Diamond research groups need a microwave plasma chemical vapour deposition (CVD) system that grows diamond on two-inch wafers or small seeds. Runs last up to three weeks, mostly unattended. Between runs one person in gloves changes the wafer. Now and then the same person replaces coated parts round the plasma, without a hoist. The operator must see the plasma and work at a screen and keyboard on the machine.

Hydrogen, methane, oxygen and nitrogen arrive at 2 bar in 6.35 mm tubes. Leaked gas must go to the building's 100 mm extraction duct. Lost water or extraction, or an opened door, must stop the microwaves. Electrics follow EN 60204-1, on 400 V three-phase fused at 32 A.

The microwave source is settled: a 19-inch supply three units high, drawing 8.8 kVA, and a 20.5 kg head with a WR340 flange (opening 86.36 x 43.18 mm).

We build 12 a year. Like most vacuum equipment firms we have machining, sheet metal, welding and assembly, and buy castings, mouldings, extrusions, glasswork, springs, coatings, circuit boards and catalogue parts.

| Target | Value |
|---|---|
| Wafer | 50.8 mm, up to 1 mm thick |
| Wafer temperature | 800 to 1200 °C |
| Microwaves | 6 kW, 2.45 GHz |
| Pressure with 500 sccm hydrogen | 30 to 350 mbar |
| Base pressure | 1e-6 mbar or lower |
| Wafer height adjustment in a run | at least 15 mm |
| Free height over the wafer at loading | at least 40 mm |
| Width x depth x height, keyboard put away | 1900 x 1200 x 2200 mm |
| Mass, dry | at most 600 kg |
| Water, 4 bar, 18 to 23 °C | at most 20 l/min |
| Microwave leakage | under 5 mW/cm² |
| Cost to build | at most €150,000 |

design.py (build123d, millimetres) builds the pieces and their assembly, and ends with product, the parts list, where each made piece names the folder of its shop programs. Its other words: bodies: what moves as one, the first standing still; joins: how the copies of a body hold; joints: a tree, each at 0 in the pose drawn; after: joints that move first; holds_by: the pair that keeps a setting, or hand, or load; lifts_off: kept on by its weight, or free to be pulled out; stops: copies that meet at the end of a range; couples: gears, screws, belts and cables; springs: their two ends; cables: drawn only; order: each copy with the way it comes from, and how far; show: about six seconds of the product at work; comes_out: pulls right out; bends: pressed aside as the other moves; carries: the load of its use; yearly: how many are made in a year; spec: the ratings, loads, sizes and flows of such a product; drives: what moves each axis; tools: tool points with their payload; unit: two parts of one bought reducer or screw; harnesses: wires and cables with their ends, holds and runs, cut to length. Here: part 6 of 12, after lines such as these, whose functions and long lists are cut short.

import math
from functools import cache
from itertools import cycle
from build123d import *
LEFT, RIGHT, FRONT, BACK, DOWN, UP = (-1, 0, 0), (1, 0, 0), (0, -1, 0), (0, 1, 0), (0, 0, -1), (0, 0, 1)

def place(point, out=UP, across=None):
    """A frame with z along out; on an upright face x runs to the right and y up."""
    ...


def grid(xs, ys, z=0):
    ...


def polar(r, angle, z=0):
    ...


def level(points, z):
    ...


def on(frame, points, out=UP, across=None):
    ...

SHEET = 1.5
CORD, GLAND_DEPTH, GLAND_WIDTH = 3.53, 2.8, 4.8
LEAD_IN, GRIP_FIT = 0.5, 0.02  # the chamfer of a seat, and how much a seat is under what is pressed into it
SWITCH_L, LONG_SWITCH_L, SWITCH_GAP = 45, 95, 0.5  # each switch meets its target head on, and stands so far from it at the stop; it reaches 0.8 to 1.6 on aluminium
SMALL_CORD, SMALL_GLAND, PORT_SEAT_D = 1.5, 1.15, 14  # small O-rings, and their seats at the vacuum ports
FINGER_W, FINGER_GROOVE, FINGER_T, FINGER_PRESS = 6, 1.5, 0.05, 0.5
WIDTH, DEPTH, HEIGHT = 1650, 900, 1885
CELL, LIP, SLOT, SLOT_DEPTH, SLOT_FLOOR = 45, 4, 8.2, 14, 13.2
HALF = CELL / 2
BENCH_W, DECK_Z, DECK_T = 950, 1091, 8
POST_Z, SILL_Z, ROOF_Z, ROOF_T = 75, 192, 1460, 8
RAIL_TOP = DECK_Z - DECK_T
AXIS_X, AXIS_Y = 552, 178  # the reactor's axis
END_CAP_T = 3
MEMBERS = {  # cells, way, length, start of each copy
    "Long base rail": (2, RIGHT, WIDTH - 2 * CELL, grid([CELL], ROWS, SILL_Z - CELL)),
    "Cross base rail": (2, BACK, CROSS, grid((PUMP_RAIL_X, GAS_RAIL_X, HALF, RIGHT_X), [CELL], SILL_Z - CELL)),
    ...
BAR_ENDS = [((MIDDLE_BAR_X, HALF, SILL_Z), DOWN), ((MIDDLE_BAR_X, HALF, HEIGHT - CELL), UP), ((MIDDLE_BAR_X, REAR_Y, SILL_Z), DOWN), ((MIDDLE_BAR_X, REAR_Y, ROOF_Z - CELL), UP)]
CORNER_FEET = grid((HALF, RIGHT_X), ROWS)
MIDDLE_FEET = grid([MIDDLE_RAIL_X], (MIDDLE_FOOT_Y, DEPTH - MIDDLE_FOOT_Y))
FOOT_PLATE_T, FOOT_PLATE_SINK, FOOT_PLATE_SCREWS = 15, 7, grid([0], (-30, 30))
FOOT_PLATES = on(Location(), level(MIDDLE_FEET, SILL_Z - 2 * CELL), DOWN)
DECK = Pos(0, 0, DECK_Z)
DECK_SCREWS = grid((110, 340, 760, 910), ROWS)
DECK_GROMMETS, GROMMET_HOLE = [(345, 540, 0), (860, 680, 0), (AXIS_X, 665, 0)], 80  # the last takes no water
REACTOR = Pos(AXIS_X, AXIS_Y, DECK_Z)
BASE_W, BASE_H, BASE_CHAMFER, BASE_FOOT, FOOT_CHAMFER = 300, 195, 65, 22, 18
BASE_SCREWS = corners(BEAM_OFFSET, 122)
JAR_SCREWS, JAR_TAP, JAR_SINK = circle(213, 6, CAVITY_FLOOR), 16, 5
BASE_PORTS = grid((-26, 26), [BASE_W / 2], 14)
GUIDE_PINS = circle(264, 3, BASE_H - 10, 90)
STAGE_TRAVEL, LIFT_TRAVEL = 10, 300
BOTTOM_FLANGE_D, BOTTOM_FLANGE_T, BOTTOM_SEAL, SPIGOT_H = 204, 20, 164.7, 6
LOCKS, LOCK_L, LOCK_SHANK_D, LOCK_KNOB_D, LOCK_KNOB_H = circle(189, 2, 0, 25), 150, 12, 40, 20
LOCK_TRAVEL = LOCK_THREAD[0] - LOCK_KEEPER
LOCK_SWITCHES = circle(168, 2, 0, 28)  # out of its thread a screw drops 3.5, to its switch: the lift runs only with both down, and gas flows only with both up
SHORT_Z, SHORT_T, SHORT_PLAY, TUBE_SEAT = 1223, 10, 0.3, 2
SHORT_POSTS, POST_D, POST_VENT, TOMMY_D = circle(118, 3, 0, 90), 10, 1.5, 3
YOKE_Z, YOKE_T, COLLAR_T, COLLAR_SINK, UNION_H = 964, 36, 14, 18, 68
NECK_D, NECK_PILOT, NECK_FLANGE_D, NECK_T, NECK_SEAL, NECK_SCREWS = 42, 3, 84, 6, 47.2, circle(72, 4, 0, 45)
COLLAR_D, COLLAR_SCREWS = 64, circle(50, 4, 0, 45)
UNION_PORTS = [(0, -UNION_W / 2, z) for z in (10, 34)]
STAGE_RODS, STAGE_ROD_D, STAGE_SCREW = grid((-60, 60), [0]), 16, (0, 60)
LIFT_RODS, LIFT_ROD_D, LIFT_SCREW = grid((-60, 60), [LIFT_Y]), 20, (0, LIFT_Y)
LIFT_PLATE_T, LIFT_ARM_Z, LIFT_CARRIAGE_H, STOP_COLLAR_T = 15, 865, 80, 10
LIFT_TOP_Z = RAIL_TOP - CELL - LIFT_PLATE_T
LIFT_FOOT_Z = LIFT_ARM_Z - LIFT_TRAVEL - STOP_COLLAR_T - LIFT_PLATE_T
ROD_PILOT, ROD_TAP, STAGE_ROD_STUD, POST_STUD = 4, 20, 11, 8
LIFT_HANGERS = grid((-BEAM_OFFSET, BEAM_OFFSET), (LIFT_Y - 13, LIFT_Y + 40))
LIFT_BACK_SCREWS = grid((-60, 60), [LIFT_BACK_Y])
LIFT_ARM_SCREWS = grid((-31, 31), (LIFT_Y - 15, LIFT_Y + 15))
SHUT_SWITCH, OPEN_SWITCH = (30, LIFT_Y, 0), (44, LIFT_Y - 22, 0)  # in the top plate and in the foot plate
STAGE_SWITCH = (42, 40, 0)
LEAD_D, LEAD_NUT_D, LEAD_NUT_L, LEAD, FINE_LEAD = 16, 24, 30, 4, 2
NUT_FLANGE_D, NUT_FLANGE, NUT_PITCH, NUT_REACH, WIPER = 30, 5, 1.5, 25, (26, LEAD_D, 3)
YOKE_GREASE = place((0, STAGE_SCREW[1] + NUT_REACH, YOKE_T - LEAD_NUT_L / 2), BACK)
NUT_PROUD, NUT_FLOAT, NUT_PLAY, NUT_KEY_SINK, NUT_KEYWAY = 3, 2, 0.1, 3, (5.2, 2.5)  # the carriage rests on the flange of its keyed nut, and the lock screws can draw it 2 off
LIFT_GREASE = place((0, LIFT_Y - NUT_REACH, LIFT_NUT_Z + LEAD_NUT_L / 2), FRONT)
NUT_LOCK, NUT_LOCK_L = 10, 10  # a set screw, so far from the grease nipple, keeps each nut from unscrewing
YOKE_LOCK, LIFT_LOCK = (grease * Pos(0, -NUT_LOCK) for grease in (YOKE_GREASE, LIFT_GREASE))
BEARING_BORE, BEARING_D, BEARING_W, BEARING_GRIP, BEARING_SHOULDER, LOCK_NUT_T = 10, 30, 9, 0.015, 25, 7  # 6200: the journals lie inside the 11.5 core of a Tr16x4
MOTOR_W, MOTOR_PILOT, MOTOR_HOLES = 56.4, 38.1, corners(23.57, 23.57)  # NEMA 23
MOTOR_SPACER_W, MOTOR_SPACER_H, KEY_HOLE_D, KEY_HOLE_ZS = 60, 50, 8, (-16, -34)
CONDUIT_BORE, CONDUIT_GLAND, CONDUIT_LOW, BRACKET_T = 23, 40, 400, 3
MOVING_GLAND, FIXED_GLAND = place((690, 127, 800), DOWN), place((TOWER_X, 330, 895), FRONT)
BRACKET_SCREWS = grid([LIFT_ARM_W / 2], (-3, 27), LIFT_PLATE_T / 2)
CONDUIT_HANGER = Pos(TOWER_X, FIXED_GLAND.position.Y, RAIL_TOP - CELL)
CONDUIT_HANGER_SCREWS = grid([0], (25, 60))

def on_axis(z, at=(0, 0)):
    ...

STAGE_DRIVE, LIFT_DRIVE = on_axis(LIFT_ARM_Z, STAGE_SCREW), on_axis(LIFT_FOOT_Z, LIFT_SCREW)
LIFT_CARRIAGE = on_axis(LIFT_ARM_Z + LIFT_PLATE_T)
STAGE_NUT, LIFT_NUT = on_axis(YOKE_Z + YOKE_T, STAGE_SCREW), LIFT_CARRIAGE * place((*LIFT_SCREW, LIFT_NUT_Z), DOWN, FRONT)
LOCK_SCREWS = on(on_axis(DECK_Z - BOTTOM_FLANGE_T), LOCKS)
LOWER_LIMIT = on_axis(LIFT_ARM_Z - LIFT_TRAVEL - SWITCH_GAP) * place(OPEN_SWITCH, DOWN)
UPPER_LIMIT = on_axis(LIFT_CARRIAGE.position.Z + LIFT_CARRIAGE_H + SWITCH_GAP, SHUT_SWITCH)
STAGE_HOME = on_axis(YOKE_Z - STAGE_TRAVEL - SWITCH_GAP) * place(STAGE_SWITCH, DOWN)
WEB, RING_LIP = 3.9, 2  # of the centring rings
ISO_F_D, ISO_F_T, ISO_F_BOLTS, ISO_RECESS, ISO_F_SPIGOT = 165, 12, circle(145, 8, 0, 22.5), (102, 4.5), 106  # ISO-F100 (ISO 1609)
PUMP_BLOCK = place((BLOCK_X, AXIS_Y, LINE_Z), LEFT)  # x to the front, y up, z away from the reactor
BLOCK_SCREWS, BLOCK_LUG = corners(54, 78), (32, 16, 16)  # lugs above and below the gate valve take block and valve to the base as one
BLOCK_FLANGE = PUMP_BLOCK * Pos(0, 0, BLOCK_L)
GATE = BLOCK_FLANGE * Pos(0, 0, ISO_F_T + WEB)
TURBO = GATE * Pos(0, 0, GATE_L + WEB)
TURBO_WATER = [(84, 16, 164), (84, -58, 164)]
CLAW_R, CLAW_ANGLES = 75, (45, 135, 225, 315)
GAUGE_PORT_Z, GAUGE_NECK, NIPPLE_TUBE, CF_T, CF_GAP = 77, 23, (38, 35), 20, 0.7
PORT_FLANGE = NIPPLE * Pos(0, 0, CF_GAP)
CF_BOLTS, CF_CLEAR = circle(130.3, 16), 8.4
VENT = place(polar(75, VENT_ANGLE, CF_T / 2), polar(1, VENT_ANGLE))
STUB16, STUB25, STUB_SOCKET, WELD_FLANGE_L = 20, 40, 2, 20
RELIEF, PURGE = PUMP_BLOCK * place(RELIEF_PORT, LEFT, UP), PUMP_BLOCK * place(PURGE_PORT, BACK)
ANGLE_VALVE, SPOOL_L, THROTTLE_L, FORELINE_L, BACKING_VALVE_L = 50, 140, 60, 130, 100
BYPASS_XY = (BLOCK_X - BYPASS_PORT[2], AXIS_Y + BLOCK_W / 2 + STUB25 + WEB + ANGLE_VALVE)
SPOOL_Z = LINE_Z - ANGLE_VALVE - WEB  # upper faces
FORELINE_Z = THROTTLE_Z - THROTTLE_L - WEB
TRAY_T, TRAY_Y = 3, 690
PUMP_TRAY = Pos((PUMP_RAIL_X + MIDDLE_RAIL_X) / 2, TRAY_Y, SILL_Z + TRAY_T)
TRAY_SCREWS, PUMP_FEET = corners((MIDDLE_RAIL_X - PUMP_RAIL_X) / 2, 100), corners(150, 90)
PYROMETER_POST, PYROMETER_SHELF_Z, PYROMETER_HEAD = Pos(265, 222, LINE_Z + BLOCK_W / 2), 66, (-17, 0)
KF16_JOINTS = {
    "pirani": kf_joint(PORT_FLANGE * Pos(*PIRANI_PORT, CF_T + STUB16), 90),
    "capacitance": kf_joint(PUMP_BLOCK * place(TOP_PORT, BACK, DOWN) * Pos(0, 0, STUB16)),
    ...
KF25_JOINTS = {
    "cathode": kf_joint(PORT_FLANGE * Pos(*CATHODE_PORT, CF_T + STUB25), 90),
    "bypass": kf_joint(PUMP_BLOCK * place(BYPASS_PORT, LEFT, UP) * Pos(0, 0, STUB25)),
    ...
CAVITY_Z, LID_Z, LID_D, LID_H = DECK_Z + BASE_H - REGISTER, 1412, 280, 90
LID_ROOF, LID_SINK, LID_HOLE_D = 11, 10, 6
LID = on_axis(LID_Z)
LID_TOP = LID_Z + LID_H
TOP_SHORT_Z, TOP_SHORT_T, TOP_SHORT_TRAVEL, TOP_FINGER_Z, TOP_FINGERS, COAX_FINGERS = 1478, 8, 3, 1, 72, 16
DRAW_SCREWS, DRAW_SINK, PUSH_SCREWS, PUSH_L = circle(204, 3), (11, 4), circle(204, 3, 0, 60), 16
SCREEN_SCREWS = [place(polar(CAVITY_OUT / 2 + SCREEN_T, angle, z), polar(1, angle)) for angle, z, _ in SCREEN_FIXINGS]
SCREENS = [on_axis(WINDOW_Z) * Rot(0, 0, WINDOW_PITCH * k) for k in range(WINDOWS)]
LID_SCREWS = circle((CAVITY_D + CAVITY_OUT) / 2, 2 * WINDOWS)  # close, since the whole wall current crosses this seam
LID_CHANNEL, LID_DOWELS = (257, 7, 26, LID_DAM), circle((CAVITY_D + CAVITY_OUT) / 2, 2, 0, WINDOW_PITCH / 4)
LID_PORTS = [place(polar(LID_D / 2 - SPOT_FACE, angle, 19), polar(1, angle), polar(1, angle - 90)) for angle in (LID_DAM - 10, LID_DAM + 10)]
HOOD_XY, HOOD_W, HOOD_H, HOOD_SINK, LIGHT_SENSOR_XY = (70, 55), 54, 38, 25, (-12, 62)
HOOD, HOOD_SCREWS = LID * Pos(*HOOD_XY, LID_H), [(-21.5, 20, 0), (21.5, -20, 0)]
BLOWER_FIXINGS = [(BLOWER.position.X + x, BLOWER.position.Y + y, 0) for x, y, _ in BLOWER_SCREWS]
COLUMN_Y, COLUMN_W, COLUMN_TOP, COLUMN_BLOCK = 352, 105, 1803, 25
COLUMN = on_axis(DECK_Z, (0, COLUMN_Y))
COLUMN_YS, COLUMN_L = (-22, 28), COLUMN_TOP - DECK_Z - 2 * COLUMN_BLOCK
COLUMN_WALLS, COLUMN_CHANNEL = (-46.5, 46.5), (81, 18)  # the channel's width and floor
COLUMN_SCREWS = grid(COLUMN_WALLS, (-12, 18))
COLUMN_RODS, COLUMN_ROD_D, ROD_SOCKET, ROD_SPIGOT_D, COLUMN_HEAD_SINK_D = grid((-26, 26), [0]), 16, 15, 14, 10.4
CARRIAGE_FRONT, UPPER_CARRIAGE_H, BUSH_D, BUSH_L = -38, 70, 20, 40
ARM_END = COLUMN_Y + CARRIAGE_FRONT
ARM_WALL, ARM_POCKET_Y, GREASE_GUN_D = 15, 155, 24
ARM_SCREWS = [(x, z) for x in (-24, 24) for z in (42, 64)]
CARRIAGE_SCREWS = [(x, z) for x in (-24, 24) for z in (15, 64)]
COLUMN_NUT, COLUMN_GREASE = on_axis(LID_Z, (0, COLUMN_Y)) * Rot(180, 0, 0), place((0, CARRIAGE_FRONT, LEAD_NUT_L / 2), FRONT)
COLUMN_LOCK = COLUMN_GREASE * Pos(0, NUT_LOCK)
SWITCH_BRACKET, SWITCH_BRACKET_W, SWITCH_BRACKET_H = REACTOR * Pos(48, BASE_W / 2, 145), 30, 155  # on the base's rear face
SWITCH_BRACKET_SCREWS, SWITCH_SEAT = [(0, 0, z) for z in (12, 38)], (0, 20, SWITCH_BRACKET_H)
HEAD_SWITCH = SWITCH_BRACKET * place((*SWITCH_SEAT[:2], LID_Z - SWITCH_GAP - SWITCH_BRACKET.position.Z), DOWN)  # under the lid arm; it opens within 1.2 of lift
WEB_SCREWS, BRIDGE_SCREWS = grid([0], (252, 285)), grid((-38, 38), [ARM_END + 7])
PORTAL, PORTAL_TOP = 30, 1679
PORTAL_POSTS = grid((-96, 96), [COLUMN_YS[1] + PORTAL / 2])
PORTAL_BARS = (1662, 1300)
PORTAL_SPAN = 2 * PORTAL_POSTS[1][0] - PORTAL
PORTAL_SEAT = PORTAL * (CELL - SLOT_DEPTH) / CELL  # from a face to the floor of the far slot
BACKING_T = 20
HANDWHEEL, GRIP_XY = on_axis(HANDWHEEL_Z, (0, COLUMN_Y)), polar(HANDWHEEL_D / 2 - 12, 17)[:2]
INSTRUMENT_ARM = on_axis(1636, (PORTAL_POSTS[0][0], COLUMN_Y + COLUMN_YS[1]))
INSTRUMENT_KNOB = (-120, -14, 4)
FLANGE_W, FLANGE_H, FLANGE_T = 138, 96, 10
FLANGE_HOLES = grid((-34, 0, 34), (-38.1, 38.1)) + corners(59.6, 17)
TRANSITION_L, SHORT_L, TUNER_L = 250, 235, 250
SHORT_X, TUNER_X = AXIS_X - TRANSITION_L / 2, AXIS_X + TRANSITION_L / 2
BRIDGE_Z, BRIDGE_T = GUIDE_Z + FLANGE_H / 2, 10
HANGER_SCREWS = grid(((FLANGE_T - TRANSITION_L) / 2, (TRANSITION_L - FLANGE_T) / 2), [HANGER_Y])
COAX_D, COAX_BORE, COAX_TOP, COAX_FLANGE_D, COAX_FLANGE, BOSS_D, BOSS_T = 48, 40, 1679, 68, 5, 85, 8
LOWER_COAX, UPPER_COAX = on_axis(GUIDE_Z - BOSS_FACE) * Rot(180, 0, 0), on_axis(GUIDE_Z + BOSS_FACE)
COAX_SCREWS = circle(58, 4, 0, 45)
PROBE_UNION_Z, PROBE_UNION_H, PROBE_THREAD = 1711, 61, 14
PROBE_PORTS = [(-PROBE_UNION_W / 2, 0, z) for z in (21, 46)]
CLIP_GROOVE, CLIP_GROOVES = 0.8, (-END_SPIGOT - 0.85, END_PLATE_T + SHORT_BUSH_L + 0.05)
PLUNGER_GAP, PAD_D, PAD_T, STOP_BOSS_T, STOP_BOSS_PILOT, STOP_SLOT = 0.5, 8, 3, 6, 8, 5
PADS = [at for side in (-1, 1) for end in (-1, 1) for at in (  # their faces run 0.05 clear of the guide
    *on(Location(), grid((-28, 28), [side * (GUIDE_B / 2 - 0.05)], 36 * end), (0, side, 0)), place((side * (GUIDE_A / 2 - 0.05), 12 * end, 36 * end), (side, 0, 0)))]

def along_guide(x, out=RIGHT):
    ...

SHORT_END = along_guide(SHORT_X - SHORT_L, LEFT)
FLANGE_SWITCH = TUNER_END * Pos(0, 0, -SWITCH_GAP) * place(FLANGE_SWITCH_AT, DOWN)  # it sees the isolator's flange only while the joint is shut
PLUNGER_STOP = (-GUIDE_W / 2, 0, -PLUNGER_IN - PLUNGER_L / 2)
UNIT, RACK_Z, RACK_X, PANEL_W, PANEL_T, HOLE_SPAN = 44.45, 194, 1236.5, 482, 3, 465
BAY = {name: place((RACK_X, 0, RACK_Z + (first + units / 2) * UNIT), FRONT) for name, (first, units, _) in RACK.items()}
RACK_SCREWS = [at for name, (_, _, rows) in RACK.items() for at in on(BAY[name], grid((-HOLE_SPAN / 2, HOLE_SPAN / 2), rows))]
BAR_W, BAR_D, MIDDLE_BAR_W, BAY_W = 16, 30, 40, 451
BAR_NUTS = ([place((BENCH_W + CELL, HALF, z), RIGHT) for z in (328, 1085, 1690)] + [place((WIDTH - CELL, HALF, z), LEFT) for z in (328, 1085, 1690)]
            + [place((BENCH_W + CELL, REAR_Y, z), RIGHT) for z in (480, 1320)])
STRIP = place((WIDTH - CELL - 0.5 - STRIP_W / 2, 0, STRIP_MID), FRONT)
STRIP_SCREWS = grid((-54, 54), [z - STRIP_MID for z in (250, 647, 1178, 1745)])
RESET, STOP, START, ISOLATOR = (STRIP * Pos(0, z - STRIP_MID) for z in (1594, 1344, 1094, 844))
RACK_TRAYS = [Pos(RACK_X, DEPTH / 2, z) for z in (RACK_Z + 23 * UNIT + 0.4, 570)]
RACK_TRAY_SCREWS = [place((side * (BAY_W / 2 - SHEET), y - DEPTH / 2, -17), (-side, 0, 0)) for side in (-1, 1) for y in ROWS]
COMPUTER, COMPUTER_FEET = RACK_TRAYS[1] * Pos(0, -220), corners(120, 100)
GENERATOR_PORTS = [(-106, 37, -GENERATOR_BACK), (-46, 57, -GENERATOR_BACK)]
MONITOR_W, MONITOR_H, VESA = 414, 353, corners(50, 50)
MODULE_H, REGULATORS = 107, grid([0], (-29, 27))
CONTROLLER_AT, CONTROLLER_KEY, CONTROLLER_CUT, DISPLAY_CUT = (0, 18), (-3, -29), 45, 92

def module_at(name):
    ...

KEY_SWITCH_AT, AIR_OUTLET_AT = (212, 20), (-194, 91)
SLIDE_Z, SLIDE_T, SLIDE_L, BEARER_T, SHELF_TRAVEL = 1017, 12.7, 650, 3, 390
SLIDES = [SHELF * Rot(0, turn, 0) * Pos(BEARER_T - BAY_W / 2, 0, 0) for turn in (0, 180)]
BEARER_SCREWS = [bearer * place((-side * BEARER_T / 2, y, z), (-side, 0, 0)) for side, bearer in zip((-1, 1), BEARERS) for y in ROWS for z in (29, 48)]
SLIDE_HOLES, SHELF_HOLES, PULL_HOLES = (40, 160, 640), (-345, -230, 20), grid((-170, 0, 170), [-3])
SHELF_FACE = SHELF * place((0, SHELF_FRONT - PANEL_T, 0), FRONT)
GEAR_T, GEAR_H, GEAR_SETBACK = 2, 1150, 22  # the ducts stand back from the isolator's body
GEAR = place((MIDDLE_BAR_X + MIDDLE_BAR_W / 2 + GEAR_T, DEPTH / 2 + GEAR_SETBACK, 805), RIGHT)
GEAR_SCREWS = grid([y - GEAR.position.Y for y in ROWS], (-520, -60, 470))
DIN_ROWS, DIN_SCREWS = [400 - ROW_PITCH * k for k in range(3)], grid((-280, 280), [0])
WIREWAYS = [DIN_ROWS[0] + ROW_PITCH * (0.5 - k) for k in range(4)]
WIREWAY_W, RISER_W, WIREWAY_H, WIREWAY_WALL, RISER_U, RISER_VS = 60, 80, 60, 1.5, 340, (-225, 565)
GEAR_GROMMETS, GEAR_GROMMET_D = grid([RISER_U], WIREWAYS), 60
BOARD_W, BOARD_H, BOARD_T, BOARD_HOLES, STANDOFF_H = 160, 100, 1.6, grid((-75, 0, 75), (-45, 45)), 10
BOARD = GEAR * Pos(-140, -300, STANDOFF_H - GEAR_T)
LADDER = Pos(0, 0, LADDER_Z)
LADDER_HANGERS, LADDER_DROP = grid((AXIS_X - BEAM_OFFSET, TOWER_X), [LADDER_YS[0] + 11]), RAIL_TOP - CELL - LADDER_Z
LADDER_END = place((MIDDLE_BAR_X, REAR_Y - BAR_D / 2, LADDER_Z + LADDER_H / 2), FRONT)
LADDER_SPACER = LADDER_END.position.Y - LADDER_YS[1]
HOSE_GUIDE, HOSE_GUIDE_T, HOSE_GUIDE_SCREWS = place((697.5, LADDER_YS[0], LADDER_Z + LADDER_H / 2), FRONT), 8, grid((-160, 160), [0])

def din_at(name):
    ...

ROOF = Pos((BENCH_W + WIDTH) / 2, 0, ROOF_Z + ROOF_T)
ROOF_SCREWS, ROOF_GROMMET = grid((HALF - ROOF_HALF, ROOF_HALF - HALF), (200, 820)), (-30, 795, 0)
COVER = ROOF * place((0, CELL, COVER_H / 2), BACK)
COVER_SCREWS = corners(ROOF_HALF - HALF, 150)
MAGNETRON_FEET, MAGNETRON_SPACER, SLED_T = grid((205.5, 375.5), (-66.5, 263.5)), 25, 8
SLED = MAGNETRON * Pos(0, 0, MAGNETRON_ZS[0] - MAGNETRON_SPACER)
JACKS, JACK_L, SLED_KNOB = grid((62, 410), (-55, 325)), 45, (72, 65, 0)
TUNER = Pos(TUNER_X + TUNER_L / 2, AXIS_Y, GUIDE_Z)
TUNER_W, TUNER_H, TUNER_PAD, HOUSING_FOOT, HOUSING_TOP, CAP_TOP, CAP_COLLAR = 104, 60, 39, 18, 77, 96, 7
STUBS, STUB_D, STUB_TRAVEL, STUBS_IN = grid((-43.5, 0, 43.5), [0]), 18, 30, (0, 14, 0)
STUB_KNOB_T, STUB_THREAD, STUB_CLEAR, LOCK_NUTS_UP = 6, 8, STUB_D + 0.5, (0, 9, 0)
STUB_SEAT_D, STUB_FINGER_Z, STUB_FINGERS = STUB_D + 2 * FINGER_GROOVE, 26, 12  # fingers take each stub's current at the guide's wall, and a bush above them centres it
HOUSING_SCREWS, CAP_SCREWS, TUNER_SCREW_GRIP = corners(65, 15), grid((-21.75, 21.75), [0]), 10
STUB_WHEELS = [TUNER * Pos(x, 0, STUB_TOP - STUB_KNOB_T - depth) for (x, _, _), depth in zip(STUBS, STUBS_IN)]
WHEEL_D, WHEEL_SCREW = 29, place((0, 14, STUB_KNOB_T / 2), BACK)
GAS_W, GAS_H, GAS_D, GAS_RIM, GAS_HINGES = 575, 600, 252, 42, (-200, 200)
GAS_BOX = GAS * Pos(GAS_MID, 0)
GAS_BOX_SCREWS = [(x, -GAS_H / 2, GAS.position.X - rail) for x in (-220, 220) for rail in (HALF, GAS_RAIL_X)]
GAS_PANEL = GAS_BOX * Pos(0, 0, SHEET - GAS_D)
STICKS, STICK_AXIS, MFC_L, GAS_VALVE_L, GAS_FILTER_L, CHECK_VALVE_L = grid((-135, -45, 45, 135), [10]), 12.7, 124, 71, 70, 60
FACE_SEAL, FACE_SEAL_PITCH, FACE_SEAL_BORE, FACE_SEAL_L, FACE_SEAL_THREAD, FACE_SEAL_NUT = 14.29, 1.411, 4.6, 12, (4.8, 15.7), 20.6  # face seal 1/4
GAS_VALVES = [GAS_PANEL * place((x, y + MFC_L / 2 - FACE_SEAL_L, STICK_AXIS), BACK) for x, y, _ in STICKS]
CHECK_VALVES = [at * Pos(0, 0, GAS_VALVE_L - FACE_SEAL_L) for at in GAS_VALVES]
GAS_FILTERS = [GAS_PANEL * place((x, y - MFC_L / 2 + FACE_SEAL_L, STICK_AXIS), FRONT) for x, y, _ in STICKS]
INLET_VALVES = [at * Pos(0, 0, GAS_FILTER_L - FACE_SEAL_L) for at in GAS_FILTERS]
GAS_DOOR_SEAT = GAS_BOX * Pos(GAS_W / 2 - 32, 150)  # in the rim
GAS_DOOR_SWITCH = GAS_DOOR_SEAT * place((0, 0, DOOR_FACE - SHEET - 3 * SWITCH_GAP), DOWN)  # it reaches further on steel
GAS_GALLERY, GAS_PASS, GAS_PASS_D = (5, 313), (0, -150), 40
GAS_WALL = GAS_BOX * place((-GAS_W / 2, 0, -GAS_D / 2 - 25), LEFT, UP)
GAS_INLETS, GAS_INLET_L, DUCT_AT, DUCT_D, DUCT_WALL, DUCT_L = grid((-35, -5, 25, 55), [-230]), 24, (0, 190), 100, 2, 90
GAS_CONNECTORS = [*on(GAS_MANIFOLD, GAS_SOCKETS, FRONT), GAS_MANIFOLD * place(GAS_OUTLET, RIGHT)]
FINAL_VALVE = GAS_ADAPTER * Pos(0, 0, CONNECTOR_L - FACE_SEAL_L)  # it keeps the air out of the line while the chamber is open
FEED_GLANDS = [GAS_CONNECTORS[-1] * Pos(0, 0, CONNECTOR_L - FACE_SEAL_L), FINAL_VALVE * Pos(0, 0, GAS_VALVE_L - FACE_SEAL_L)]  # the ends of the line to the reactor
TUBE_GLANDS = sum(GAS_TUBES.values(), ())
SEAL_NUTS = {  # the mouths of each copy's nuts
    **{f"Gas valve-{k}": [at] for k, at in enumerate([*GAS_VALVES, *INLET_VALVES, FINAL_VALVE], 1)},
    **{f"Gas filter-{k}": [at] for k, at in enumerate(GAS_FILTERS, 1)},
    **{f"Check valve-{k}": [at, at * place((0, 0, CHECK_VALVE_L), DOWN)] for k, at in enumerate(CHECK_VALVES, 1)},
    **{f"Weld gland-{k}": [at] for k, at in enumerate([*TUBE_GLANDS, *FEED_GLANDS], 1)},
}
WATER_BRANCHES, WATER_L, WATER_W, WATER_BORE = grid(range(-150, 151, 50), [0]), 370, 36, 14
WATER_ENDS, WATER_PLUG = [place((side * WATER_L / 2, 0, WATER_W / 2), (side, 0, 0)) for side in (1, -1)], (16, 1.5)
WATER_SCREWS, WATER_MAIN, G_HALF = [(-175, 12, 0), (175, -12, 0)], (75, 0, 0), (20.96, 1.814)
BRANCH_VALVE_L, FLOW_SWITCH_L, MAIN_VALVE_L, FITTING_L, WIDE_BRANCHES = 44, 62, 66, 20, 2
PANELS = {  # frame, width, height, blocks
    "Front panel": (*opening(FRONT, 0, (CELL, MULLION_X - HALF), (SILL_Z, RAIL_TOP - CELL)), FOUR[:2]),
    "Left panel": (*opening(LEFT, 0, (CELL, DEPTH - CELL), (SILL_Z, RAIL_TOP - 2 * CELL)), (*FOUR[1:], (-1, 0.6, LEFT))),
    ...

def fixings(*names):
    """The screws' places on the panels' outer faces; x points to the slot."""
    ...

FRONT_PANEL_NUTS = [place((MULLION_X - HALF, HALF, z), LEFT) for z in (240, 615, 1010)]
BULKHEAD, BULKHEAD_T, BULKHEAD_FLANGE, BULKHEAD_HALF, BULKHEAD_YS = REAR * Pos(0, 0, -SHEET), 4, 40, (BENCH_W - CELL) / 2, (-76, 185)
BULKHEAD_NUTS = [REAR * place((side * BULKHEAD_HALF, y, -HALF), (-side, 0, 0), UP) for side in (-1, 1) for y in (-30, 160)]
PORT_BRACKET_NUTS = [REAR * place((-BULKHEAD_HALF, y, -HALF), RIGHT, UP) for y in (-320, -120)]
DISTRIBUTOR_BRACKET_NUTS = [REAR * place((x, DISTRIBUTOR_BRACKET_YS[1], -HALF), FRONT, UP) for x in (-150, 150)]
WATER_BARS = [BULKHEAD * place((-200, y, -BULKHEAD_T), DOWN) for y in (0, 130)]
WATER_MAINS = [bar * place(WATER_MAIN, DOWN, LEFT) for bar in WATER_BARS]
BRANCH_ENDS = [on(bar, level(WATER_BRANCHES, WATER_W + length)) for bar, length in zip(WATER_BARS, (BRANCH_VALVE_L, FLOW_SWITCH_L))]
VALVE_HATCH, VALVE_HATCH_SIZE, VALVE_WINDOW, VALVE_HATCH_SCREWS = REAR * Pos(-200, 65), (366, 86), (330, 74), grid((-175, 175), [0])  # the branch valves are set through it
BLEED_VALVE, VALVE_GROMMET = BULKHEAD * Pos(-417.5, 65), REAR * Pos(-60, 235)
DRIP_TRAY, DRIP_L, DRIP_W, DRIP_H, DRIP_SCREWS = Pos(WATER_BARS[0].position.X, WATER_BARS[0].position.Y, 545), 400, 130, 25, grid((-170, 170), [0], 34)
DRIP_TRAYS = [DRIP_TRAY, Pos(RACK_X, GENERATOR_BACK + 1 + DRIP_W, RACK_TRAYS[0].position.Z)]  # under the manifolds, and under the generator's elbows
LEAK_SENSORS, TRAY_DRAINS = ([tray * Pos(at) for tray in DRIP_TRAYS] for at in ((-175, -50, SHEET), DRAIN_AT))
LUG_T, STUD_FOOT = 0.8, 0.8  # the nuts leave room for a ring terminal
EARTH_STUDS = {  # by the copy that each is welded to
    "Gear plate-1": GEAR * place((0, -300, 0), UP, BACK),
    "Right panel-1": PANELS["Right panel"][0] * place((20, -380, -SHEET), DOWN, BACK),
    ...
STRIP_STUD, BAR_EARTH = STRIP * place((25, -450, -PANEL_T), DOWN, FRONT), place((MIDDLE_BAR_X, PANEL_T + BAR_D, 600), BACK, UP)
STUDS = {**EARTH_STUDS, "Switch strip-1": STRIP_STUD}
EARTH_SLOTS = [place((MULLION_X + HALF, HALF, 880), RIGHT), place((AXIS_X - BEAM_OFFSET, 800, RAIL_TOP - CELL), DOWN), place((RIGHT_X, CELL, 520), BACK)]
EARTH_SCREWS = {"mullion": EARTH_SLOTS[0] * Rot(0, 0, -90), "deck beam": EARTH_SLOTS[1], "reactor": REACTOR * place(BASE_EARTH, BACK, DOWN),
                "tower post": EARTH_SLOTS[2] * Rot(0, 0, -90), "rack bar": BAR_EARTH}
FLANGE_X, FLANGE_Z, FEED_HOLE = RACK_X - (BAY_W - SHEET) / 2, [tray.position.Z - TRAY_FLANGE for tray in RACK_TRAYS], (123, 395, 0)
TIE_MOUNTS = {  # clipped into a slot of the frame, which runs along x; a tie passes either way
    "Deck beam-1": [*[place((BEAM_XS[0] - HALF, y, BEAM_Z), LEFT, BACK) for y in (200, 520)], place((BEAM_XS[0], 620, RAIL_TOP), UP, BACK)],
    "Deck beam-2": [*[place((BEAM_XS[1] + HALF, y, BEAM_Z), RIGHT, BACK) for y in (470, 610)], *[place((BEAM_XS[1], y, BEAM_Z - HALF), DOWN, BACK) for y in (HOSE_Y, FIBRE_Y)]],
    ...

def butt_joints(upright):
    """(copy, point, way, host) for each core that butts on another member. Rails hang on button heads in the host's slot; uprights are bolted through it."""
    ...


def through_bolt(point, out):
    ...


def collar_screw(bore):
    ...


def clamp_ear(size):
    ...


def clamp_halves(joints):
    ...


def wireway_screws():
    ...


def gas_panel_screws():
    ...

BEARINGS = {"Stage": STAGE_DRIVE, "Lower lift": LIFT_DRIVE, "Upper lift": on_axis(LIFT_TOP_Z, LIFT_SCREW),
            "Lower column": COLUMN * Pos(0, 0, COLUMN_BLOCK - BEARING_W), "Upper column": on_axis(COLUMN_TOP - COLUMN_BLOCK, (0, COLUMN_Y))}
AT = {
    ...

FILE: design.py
    "Side mullion": on(Location(), MEMBERS["Side mullion"][3], MEMBERS["Side mullion"][1]),
    "Deck beam": on(Location(), MEMBERS["Deck beam"][3], MEMBERS["Deck beam"][1]),
    "Roof rail": on(Location(), MEMBERS["Roof rail"][3], MEMBERS["Roof rail"][1]),
    "Rear roof rail": on(Location(), MEMBERS["Rear roof rail"][3], MEMBERS["Rear roof rail"][1]),
    "Tower rail": on(Location(), MEMBERS["Tower rail"][3], MEMBERS["Tower rail"][1]),
    "Bench rail": on(Location(), MEMBERS["Bench rail"][3], MEMBERS["Bench rail"][1]),
    "Left top rail": on(Location(), MEMBERS["Left top rail"][3], MEMBERS["Left top rail"][1]),
    "Rail screw": [place(point + out * LIP, out) for _, point, out, _ in butt_joints(False)],
    "Upright bolt": [through_bolt(point, out) for _, point, out, _ in butt_joints(True)],
    "End cap": [place((HALF, END_CAP_T, RAIL_TOP - CELL), FRONT), place((HALF, DEPTH - END_CAP_T, RAIL_TOP - CELL), BACK)],
    "Levelling foot": on(Location(), CORNER_FEET + MIDDLE_FEET),
    "Foot spindle": on(Location(), CORNER_FEET + MIDDLE_FEET),
    "Foot plate nut": [at for plate in FOOT_PLATES for at in on(plate, FOOT_PLATE_SCREWS)],
    "Foot plate": FOOT_PLATES,
    "Foot plate screw": [at for plate in FOOT_PLATES for at in on(plate, level(FOOT_PLATE_SCREWS, FOOT_PLATE_T - FOOT_PLATE_SINK))],
    "Foot lock nut": on(Location(), level(CORNER_FEET, POST_Z), DOWN) + [plate * Pos(0, 0, FOOT_PLATE_T) for plate in FOOT_PLATES],
    "Deck nut": on(Pos(0, 0, RAIL_TOP), DECK_SCREWS, UP, BACK),
    "Base nut": on(REACTOR, level(BASE_SCREWS, -DECK_T)),
    "Deck screw": on(DECK, DECK_SCREWS),
    "Deck grommet": on(DECK, DECK_GROMMETS),
    # Reactor base and bell jar
    "Base screw": on(REACTOR, level(BASE_SCREWS, BASE_FOOT)),
    "Guide pin": on(REACTOR, GUIDE_PINS),
    "Base fitting": on(REACTOR, BASE_PORTS, BACK),
    "Jar clamp screw": on(REACTOR * Pos(0, 0, -JAR_SINK), JAR_SCREWS),
    # Stage
    "Short post": on(on_axis(DECK_Z + SPIGOT_H), SHORT_POSTS),
    "Neck screw": on(on_axis(DECK_Z - BOTTOM_FLANGE_T - NECK_T), NECK_SCREWS, DOWN),
    "Lower short screw": on(on_axis(SHORT_Z + SHORT_T), SHORT_POSTS),
    "Stage rod": on(on_axis(LIFT_ARM_Z + LIFT_PLATE_T - ROD_PILOT), STAGE_RODS),
    "Upper stage stop": on(on_axis(YOKE_Z + YOKE_T + STAGE_TRAVEL), STAGE_RODS),
    "Upper stage stop screw": [at * collar_screw(STAGE_ROD_D) for at in on(on_axis(YOKE_Z + YOKE_T + STAGE_TRAVEL), STAGE_RODS)],
    "Stage bushing": on(on_axis(YOKE_Z), STAGE_RODS),
    "Collar screw": on(on_axis(YOKE_Z + COLLAR_SINK), COLLAR_SCREWS, DOWN),
    "Stage fitting": on(on_axis(YOKE_Z - UNION_H), UNION_PORTS, FRONT),
    "Lower stage stop": on(on_axis(YOKE_Z - STAGE_TRAVEL - STOP_COLLAR_T), STAGE_RODS),
    "Lower stage stop screw": [at * collar_screw(STAGE_ROD_D) for at in on(on_axis(YOKE_Z - STAGE_TRAVEL - STOP_COLLAR_T), STAGE_RODS)],
    "Stage rod screw": on(on_axis(LIFT_ARM_Z), STAGE_RODS, DOWN),
    "Motor spacer": [STAGE_DRIVE, LIFT_DRIVE],
    "Bearing lock nut": [STAGE_DRIVE, LIFT_DRIVE],
    "Stage motor screw": on(STAGE_DRIVE, level(MOTOR_HOLES, -MOTOR_SPACER_H - 5), DOWN),
    "Home switch nut": [on_axis(LIFT_ARM_Z) * place(STAGE_SWITCH, DOWN)],
    # Loading lift
    "Lift bushing": on(on_axis(LIFT_ARM_Z + LIFT_PLATE_T), LIFT_RODS),
    "Lift rod": on(on_axis(LIFT_FOOT_Z + LIFT_PLATE_T - ROD_PILOT), LIFT_RODS),
    "Lift stop": on(on_axis(LIFT_FOOT_Z + LIFT_PLATE_T), LIFT_RODS),
    "Lift stop screw": [at * collar_screw(LIFT_ROD_D) for at in on(on_axis(LIFT_FOOT_Z + LIFT_PLATE_T), LIFT_RODS)],
    "Lift rod screw": on(on_axis(LIFT_FOOT_Z), LIFT_RODS, DOWN) + on(on_axis(LIFT_TOP_Z + LIFT_PLATE_T), LIFT_RODS),
    "Lift back screw": on(on_axis(LIFT_FOOT_Z), LIFT_BACK_SCREWS, DOWN) + on(on_axis(LIFT_TOP_Z + LIFT_PLATE_T), LIFT_BACK_SCREWS),
    "Lift motor screw": on(LIFT_DRIVE, level(MOTOR_HOLES, -MOTOR_SPACER_H - 5), DOWN),
    "Limit switch nut": [on_axis(LIFT_FOOT_Z) * place(OPEN_SWITCH, DOWN), on_axis(LIFT_TOP_Z + LIFT_PLATE_T, SHUT_SWITCH)],
    "Lift hanger nut": on(on_axis(RAIL_TOP - CELL), LIFT_HANGERS, DOWN),
    "Lift hanger screw": on(on_axis(LIFT_TOP_Z), LIFT_HANGERS, DOWN),
    "Lift arm screw": on(on_axis(LIFT_ARM_Z), LIFT_ARM_SCREWS, DOWN),
    "Conduit bracket screw": on(on_axis(LIFT_ARM_Z, (BRACKET_T, 0)), BRACKET_SCREWS, RIGHT),
    "Conduit hanger nut": on(CONDUIT_HANGER, CONDUIT_HANGER_SCREWS, DOWN),
    "Conduit hanger screw": on(CONDUIT_HANGER, level(CONDUIT_HANGER_SCREWS, -BRACKET_T), DOWN),
    "Conduit gland": [MOVING_GLAND, FIXED_GLAND],
    "Conduit gland nut": [at * place((0, 0, -BRACKET_T), DOWN) for at in (MOVING_GLAND, FIXED_GLAND)],
    "Screw wiper": [STAGE_NUT * Pos(0, 0, NUT_FLANGE), LIFT_NUT * place((0, 0, -LEAD_NUT_L), DOWN), COLUMN_NUT * Pos(0, 0, NUT_FLANGE)],
    **{f"{name} bearing {ring} ring": [at] for name, at in BEARINGS.items() for ring in ("outer", "inner")},
    "Bearing spring": [BEARINGS[name] * Pos(0, 0, BEARING_W) for name in ("Upper lift", "Upper column")],
    "Stage coupling": [STAGE_DRIVE],
    "Lift coupling": [LIFT_DRIVE],
    "Stage home switch": [STAGE_HOME],
    "Lower limit switch": [LOWER_LIMIT],
    "Upper limit switch": [UPPER_LIMIT],
    "Angled grease nipple": [on_axis(YOKE_Z) * YOKE_GREASE, LIFT_CARRIAGE * LIFT_GREASE * Rot(0, 0, 180)],  # both point to the left
    "Grease nipple": [on_axis(LID_Z, (0, COLUMN_Y)) * COLUMN_GREASE],
    "Nut key screw": [LIFT_CARRIAGE * LIFT_LOCK * Pos(0, 0, -NUT_KEY_SINK)],
    "Lock screw": LOCK_SCREWS,
    "Thread insert": on(REACTOR, level(LOCKS, LEAD_IN), DOWN),
    "Lock switch": on(on_axis(DECK_Z - BOTTOM_FLANGE_T - LOCK_L - LOCK_TRAVEL - SWITCH_GAP), LOCK_SWITCHES, DOWN),
    "Lock switch nut": on(LIFT_CARRIAGE, LOCK_SWITCHES),
    # Vacuum line
    "KF16 stub": [KF16_JOINTS[joint] * Pos(0, 0, -WEB / 2 - STUB16) for joint in ("pirani", "capacitance", "backing pipe")],
    "KF25 stub": [KF25_JOINTS[joint] * Pos(0, 0, -WEB / 2 - STUB25) for joint in ("cathode", "bypass")],
    "KF25 weld flange": [place((*BYPASS_XY, z), out) for top, length in ((SPOOL_Z, SPOOL_L), (FORELINE_Z, FORELINE_L)) for z, out in ((top, UP), (top - length, DOWN))],
    "Block O-ring": [PUMP_BLOCK * place((0, 0, GLAND_DEPTH / 2), DOWN)],

    "Port O-ring": [at * Pos(0, 0, -SMALL_GLAND / 2) for at in (PORT_FLANGE * VENT, PURGE, RELIEF)],
    "ISO ring": [at * Pos(0, 0, -WEB / 2) for at in (GATE, TURBO)],
    "ISO O-ring": [at * Pos(0, 0, -WEB / 2) for at in (GATE, TURBO)],
    "Pump block screw": on(PUMP_BLOCK, level(BLOCK_SCREWS, BLOCK_LUG[2])),
    "CF bolt": on(PORT_FLANGE, level(CF_BOLTS, CF_T)),
    "Gate valve screw": on(BLOCK_FLANGE, ISO_F_BOLTS, DOWN),
    "Tapped claw": [TURBO * Rot(0, 0, angle) * place((CLAW_R, 0, -WEB), DOWN) for angle in CLAW_ANGLES],
    "Plain claw": [TURBO * Rot(0, 0, angle) * Pos(CLAW_R, 0, 0) for angle in CLAW_ANGLES],
    "Claw screw": [TURBO * Pos(polar(CLAW_R, angle, 19)) for angle in CLAW_ANGLES],
    "Turbo fitting": on(TURBO, TURBO_WATER, DOWN),
    "KF16 ring": list(KF16_JOINTS.values()),
    "KF16 O-ring": list(KF16_JOINTS.values()),
    "KF16 clamp half": clamp_halves(KF16_JOINTS),
    "KF16 clamp screw": [half * place((clamp_ear(16), 6.5, 0), BACK) for half in clamp_halves(KF16_JOINTS)],
    "KF25 ring": list(KF25_JOINTS.values()),
    "KF25 O-ring": list(KF25_JOINTS.values()),
    "KF25 clamp half": clamp_halves(KF25_JOINTS),
    "KF25 clamp screw": [half * place((clamp_ear(25), 6.5, 0), BACK) for half in clamp_halves(KF25_JOINTS)],
    "Pump tray nut": on(PUMP_TRAY, level(TRAY_SCREWS, -TRAY_T)),
    "Dry pump screw": on(PUMP_TRAY, level(PUMP_FEET, -TRAY_T), DOWN),
    "Pump tray screw": on(PUMP_TRAY, TRAY_SCREWS),
    "Pyrometer rest screw": [PYROMETER_POST * Pos(0, 0, PYROMETER_SHELF_Z + 5)],
    # Column
    "Column foot screw": on(COLUMN, level(COLUMN_SCREWS, -DECK_T - BACKING_T), DOWN),
    "Portal post": on(COLUMN, PORTAL_POSTS),
    "Portal foot screw": on(COLUMN, level(PORTAL_POSTS, -DECK_T - BACKING_T), DOWN),
    "Portal bar": on(COLUMN, [(0, PORTAL_POSTS[0][1], z - DECK_Z) for z in PORTAL_BARS], RIGHT),
    "Portal bar screw": [COLUMN * place((side * (PORTAL_SPAN / 2 + PORTAL_SEAT), PORTAL_POSTS[0][1], z - DECK_Z), (side, 0, 0)) for side in (-1, 1) for z in PORTAL_BARS],
    "Column back screw": on(COLUMN, [(x, COLUMN_YS[1] + PORTAL_SEAT, z - DECK_Z) for x in COLUMN_WALLS for z in PORTAL_BARS], BACK),
    "Portal cap": on(COLUMN, level(PORTAL_POSTS, PORTAL_TOP - DECK_Z)),
    "Instrument arm screw": on(INSTRUMENT_ARM, [(0, PORTAL_SEAT, 0)], BACK),
    "Stage nut set screw": [on_axis(YOKE_Z) * YOKE_LOCK * Pos(0, 0, LEAD_NUT_D / 2 + NUT_LOCK_L - NUT_REACH)],
    "Column nut set screw": [on_axis(LID_Z, (0, COLUMN_Y)) * COLUMN_LOCK * Pos(0, 0, LEAD_NUT_D / 2 + NUT_LOCK_L + CARRIAGE_FRONT)],
    "Column rod": on(COLUMN, level(COLUMN_RODS, COLUMN_BLOCK - ROD_SOCKET)),
    # Cavity and lid
    "Lid dowel": on(LID, level(LID_DOWELS, -6)),
    "Lid screw": on(LID, level(LID_SCREWS, LID_H - LID_SINK)),
    "Window screen": SCREENS,
    "Screen screw": [screen * at for screen in SCREENS for at in SCREEN_SCREWS],
    "Lid elbow": [LID * port for port in LID_PORTS],
    "Hood screw": on(HOOD, level(HOOD_SCREWS, HOOD_H - HOOD_SINK)),
    "Blower screw": on(DECK, BLOWER_FIXINGS),
    "Draw screw": on(LID, level(DRAW_SCREWS, LID_H - DRAW_SINK[1])),
    "Push screw": on(on_axis(TOP_SHORT_Z + TOP_SHORT_T + PUSH_L), PUSH_SCREWS),
    "Lid arm screw": on(LID, [(x, ARM_POCKET_Y, z) for x, z in ARM_SCREWS], BACK),
    "Carriage screw": on(LID, [(x, ARM_END - ARM_WALL, z) for x, z in CARRIAGE_SCREWS], FRONT),
    "Web screw": on(on_axis(LID_TOP - ARM_WALL), WEB_SCREWS, DOWN),
    # Transition, probe and sliding short
    "Plain guide flange": [along_guide(x) for x in (TUNER_X, SHORT_X)],
    "Tapped guide flange": [along_guide(x, LEFT) for x in (SHORT_X, TUNER_X)],
    "Coax boss": [LOWER_COAX, UPPER_COAX],
    "Coax screw": on(LOWER_COAX, level(COAX_SCREWS, COAX_FLANGE)) + on(UPPER_COAX, level(COAX_SCREWS, COAX_FLANGE)),
    "Probe fitting": on(on_axis(PROBE_UNION_Z), PROBE_PORTS, LEFT),
    "Bridge screw": on(on_axis(BRIDGE_Z + BRIDGE_T - 6), WEB_SCREWS + BRIDGE_SCREWS),
    "Guide hanger screw": on(on_axis(BRIDGE_Z + BRIDGE_T - 5), HANGER_SCREWS),
    "Lower carriage bush": on(on_axis(LID_Z, (0, COLUMN_Y)), COLUMN_RODS),
    "Upper carriage bush": on(on_axis(BRIDGE_Z - BUSH_L, (0, COLUMN_Y)), COLUMN_RODS),
    "Column head screw": on(on_axis(COLUMN_TOP - 7, (0, COLUMN_Y)), COLUMN_SCREWS),
    "Head switch": [HEAD_SWITCH],
    "Handwheel set screw": [HANDWHEEL * place((0, BEARING_BORE / 2 + NUT_LOCK_L, 7), BACK)],
    "Instrument knob": [INSTRUMENT_ARM * Pos(INSTRUMENT_KNOB)],
    "Probe O-ring": [on_axis(PROBE_UNION_Z + PROBE_THREAD + SMALL_GLAND / 2)],
    "Head switch nut": [SWITCH_BRACKET * Pos(SWITCH_SEAT), SWITCH_BRACKET * Pos(0, 0, -BRACKET_T) * place(SWITCH_SEAT, DOWN)],
    "Switch bracket screw": on(SWITCH_BRACKET * Pos(0, BRACKET_T), SWITCH_BRACKET_SCREWS, BACK),
    "Spindle clip": [SHORT_END * Pos(0, 0, z + 0.05) for z in CLIP_GROOVES],
    "Plunger pad": [SHORT_END * Pos(0, 0, PLUNGER_STOP[2]) * at for at in PADS],
    "Plunger stop screw": on(SHORT_END * Pos(-STOP_BOSS_T, 0), [PLUNGER_STOP], LEFT),
    "Short flange screw": on(along_guide(SHORT_X - FLANGE_T, LEFT), FLANGE_HOLES),
    # Rack
    "Rack bar nut": BAR_NUTS,
    "Rack bar screw": [at * Pos(0, 0, BAR_W - 7) for at in BAR_NUTS],
    "Middle bar bolt": [through_bolt(*end) for end in BAR_ENDS],
    "Rack tray": RACK_TRAYS,
    "Rack tray screw": [tray * at for tray in RACK_TRAYS for at in RACK_TRAY_SCREWS],
    "Computer screw": on(COMPUTER, level(COMPUTER_FEET, -SHEET), DOWN),
    # Electrics
    "Board standoff": on(BOARD, level(BOARD_HOLES, -STANDOFF_H)),
    "Gear plate screw": on(GEAR, GEAR_SCREWS),
    "Gear grommet": on(GEAR, GEAR_GROMMETS),
    "DIN rail": on(GEAR, grid([0], DIN_ROWS)),
    "DIN rail screw": [GEAR * Pos(x, row, 1) for row in DIN_ROWS for x, _, _ in DIN_SCREWS],
    "Board screw": on(BOARD, level(BOARD_HOLES, BOARD_T)),
    "Wireway": on(GEAR, grid([0], WIREWAYS)),
    "Wireway cover": on(GEAR, grid([0], WIREWAYS)),
    "Riser": on(GEAR, grid((-RISER_U, RISER_U), [0])),
    "Riser cover": on(GEAR, grid((-RISER_U, RISER_U), [0])),
    **{name: [din_at(name)] for name in ("Lift drive", "Stage drive", "Throttle drive", "Pump breaker", "Control breaker", "Generator contactor", "Pump contactor")},
    "DIN rail nut": on(GEAR, [(x, row, -GEAR_T) for row in DIN_ROWS for x, _, _ in DIN_SCREWS], DOWN),
    "Wireway screw": on(GEAR, level(wireway_screws(), WIREWAY_WALL)),
    "Tray hanger nut": on(LADDER, level(LADDER_HANGERS, LADDER_DROP), DOWN),
    "Tray hanger": on(LADDER, LADDER_HANGERS),
    "Cable tray screw": on(LADDER, level(LADDER_HANGERS, -SHEET), DOWN),
    "Tray spacer": [LADDER_END],
    "Tray spacer screw": [LADDER_END * Pos(0, 0, LADDER_SPACER + SHEET)],
    "Hose guide screw": on(HOSE_GUIDE, level(HOSE_GUIDE_SCREWS, -SHEET), DOWN),
    "Hose guide nut": on(HOSE_GUIDE, level(HOSE_GUIDE_SCREWS, HOSE_GUIDE_T)),
    "Earth stud": list(EARTH_STUDS.values()),
    "Strip earth stud": [STRIP_STUD],
    "Tie mount": [at for places in TIE_MOUNTS.values() for at in places],
    "Rack tray grommet": [RACK_TRAYS[0] * Pos(FEED_HOLE)],
    "Earth nut": [at * Pos(0, 0, STUD_FOOT + LUG_T) for at in STUDS.values()],
    "Earth slot nut": EARTH_SLOTS,
    "Earth screw": list(EARTH_SCREWS.values()),
    # Keyboard shelf
    "Pull screw": on(SHELF_FACE, level(PULL_HOLES, -PANEL_T - SHEET), DOWN),
    "Outer slide": SLIDES,
    "Inner slide": SLIDES,
    "Shelf screw": [at for slide in SLIDES for at in on(slide, grid([SLIDE_T + SHEET], SHELF_HOLES), RIGHT)],
    "Slide screw": [at for slide in SLIDES for at in on(slide, grid([-BEARER_T], SLIDE_HOLES), LEFT)],
    "Bearer screw": BEARER_SCREWS,
    # Rack front
    "Rack screw": RACK_SCREWS,
    "Generator elbow": on(BAY["generator"], GENERATOR_PORTS, DOWN, LEFT),
    "Strip screw": on(STRIP, STRIP_SCREWS),
    "Monitor screw": on(BAY["monitor"], level(VESA, -PANEL_T), DOWN),
    "Nitrogen valve": on(module_at("regulator"), REGULATORS),
    "Small panel nut": on(module_at("regulator"), level(REGULATORS, -SHEET - PANEL_T), DOWN) + on(module_at("controller"), [(*CONTROLLER_KEY, -SHEET - PANEL_T)], DOWN) + on(BAY["8U"], [(*KEY_SWITCH_AT, -PANEL_T)], DOWN),
    "Button nut": [at * place((0, 0, -PANEL_T), DOWN) for at in (RESET, STOP, START, ISOLATOR)],
    "Air outlet": [BAY["6U"] * Pos(AIR_OUTLET_AT)],
    # Tuner
    "Stub housing screw": on(TUNER, level(HOUSING_SCREWS, TUNER_PAD + TUNER_SCREW_GRIP)),
    "Tuning stub": [TUNER * Pos(x, 0, -depth) for (x, _, _), depth in zip(STUBS, STUBS_IN)],
    "Stub finger strip": on(TUNER, level(STUBS, STUB_FINGER_Z)),
    "Stub bush": on(TUNER, level(STUBS, STUB_FINGER_Z + FINGER_W)),
    "Stub lock nut": [TUNER * Pos(x, 0, CAP_TOP + CAP_COLLAR + up) for (x, _, _), up in zip(STUBS, LOCK_NUTS_UP)],
    "Stub wheel": STUB_WHEELS,
    "Wheel set screw": [at * WHEEL_SCREW for at in STUB_WHEELS],
    "Stub cap screw": on(TUNER, level(CAP_SCREWS, HOUSING_TOP + TUNER_SCREW_GRIP)),
    "Tuner flange screw": on(along_guide(TUNER_X - FLANGE_T, LEFT), FLANGE_HOLES),
    "Flange switch": [FLANGE_SWITCH],
    "Flange switch nut": [FLANGE_SWITCH * Pos(0, 0, FLANGE_T - SWITCH_GAP)],
    # Rack roof and magnetron head
    "Roof nut": on(ROOF, level(ROOF_SCREWS, -ROOF_T)),
    "Roof screw": on(ROOF, ROOF_SCREWS),
    "Roof grommet": on(ROOF, [ROOF_GROMMET]),
    "Cover nut": on(COVER, COVER_SCREWS),
    "Cover screw": on(COVER, level(COVER_SCREWS, SHEET)),
    "Jack stud": on(Pos(SLED.position.X, AXIS_Y, ROOF_Z + JACK_L), JACKS),
    "Lower jack nut": on(SLED, level(JACKS, -SLED_T - 6.8)),
    "Magnetron spacer": on(SLED, MAGNETRON_FEET),
    "Magnetron screw": on(SLED, level(MAGNETRON_FEET, -SLED_T), DOWN),
    "Earth knob": [SLED * Pos(SLED_KNOB)],
    "Upper jack nut": on(SLED, JACKS),
    "Isolator flange screw": on(along_guide(TUNER_X + TUNER_L - FLANGE_T, LEFT), FLANGE_HOLES),
    # Gas box
    "Gas box nut": [GAS_BOX * place(at, BACK, UP) for at in GAS_BOX_SCREWS],
    "Gas box end": [GAS_BOX, GAS_BOX * Rot(0, 0, 180)],
    "Gas box grommet": [GAS_BOX * place((GAS_PASS[0], side * GAS_H / 2, GAS_PASS[1]), (0, side, 0)) for side in (-1, 1)],
    "Weld connector": GAS_CONNECTORS,
    "Outlet valve": GAS_VALVES,
    "Check valve": CHECK_VALVES,
    "Inlet valve": INLET_VALVES,
    "Final valve": [FINAL_VALVE],
    "Gas door switch": [GAS_DOOR_SWITCH],
    "Gas door switch nut": [GAS_DOOR_SEAT, GAS_DOOR_SEAT * place((0, 0, -SHEET), DOWN)],
    "Flow controller": on(GAS_PANEL, STICKS),
    "Gas filter": GAS_FILTERS,
    "Tube gland": TUBE_GLANDS,
    "Manifold gland": FEED_GLANDS[:1],
    "Reactor gland": FEED_GLANDS[1:],
    "Seal gasket": [mouth * Pos(0, 0, FACE_SEAL_L) for mouths in SEAL_NUTS.values() for mouth in mouths],
    "Gas stick screw": gas_panel_screws(),
    "Gas box screw": on(GAS_BOX * Pos(0, SHEET), GAS_BOX_SCREWS, BACK),
    "Gas inlet": on(GAS_WALL, GAS_INLETS),
    "Gas inlet nut": on(GAS_WALL, level(GAS_INLETS, -SHEET), DOWN),
    # Panels and services
    "Panel block": [at * Pos(0, 0, -SHEET) for at in fixings(*PANELS)],
    "Front panel nut": FRONT_PANEL_NUTS,
    "Front panel screw": [at * Pos(0, 0, SHEET) for at in FRONT_PANEL_NUTS],
    "Water manifold": WATER_BARS,
    "Water manifold screw": [at for bar in WATER_BARS for at in on(bar, level(WATER_SCREWS, -BULKHEAD_T), DOWN)],
    "Manifold plug": [bar * end for bar in WATER_BARS for end in WATER_ENDS],

    "Water nipple": [at * Pos(0, 0, MAIN_VALVE_L) for at in WATER_MAINS],
    "Branch valve": on(WATER_BARS[0], level(WATER_BRANCHES, WATER_W)),
    "Wide fitting": [at for ends in BRANCH_ENDS for at in ends[:WIDE_BRANCHES]],
    "Branch fitting": [at for ends in BRANCH_ENDS for at in ends[WIDE_BRANCHES:]],
    "Bleed valve": [BLEED_VALVE],
    "Bleed valve nut": [BLEED_VALVE * place((0, 0, -BULKHEAD_T), DOWN)],
    "Valve grommet": [VALVE_GROMMET],
    "Valve hatch nut": on(VALVE_HATCH, level(VALVE_HATCH_SCREWS, -SHEET - BULKHEAD_T), DOWN),
    "Valve hatch screw": on(VALVE_HATCH, VALVE_HATCH_SCREWS),
    "Bulkhead nut": BULKHEAD_NUTS + PORT_BRACKET_NUTS + DISTRIBUTOR_BRACKET_NUTS,
    "Bulkhead screw": [at * Pos(0, 0, BULKHEAD_T) for at in BULKHEAD_NUTS + PORT_BRACKET_NUTS] + [at * Pos(0, 0, BRACKET_T) for at in DISTRIBUTOR_BRACKET_NUTS],
    "Drip tray": DRIP_TRAYS,
    "Leak sensor": LEAK_SENSORS,
    "Tray drain": TRAY_DRAINS,
    "Tray drain nut": [at * place((0, 0, -sheets * SHEET), DOWN) for sheets, at in enumerate(TRAY_DRAINS, 1)],
    "Flow switch": on(WATER_BARS[1], level(WATER_BRANCHES, WATER_W)),
    "Drip tray end": [tray * place((side * (DRIP_L / 2 + SHEET), -DRIP_W / 2, DRIP_H / 2), (side, 0, 0)) for tray in DRIP_TRAYS for side in (-1, 1)],
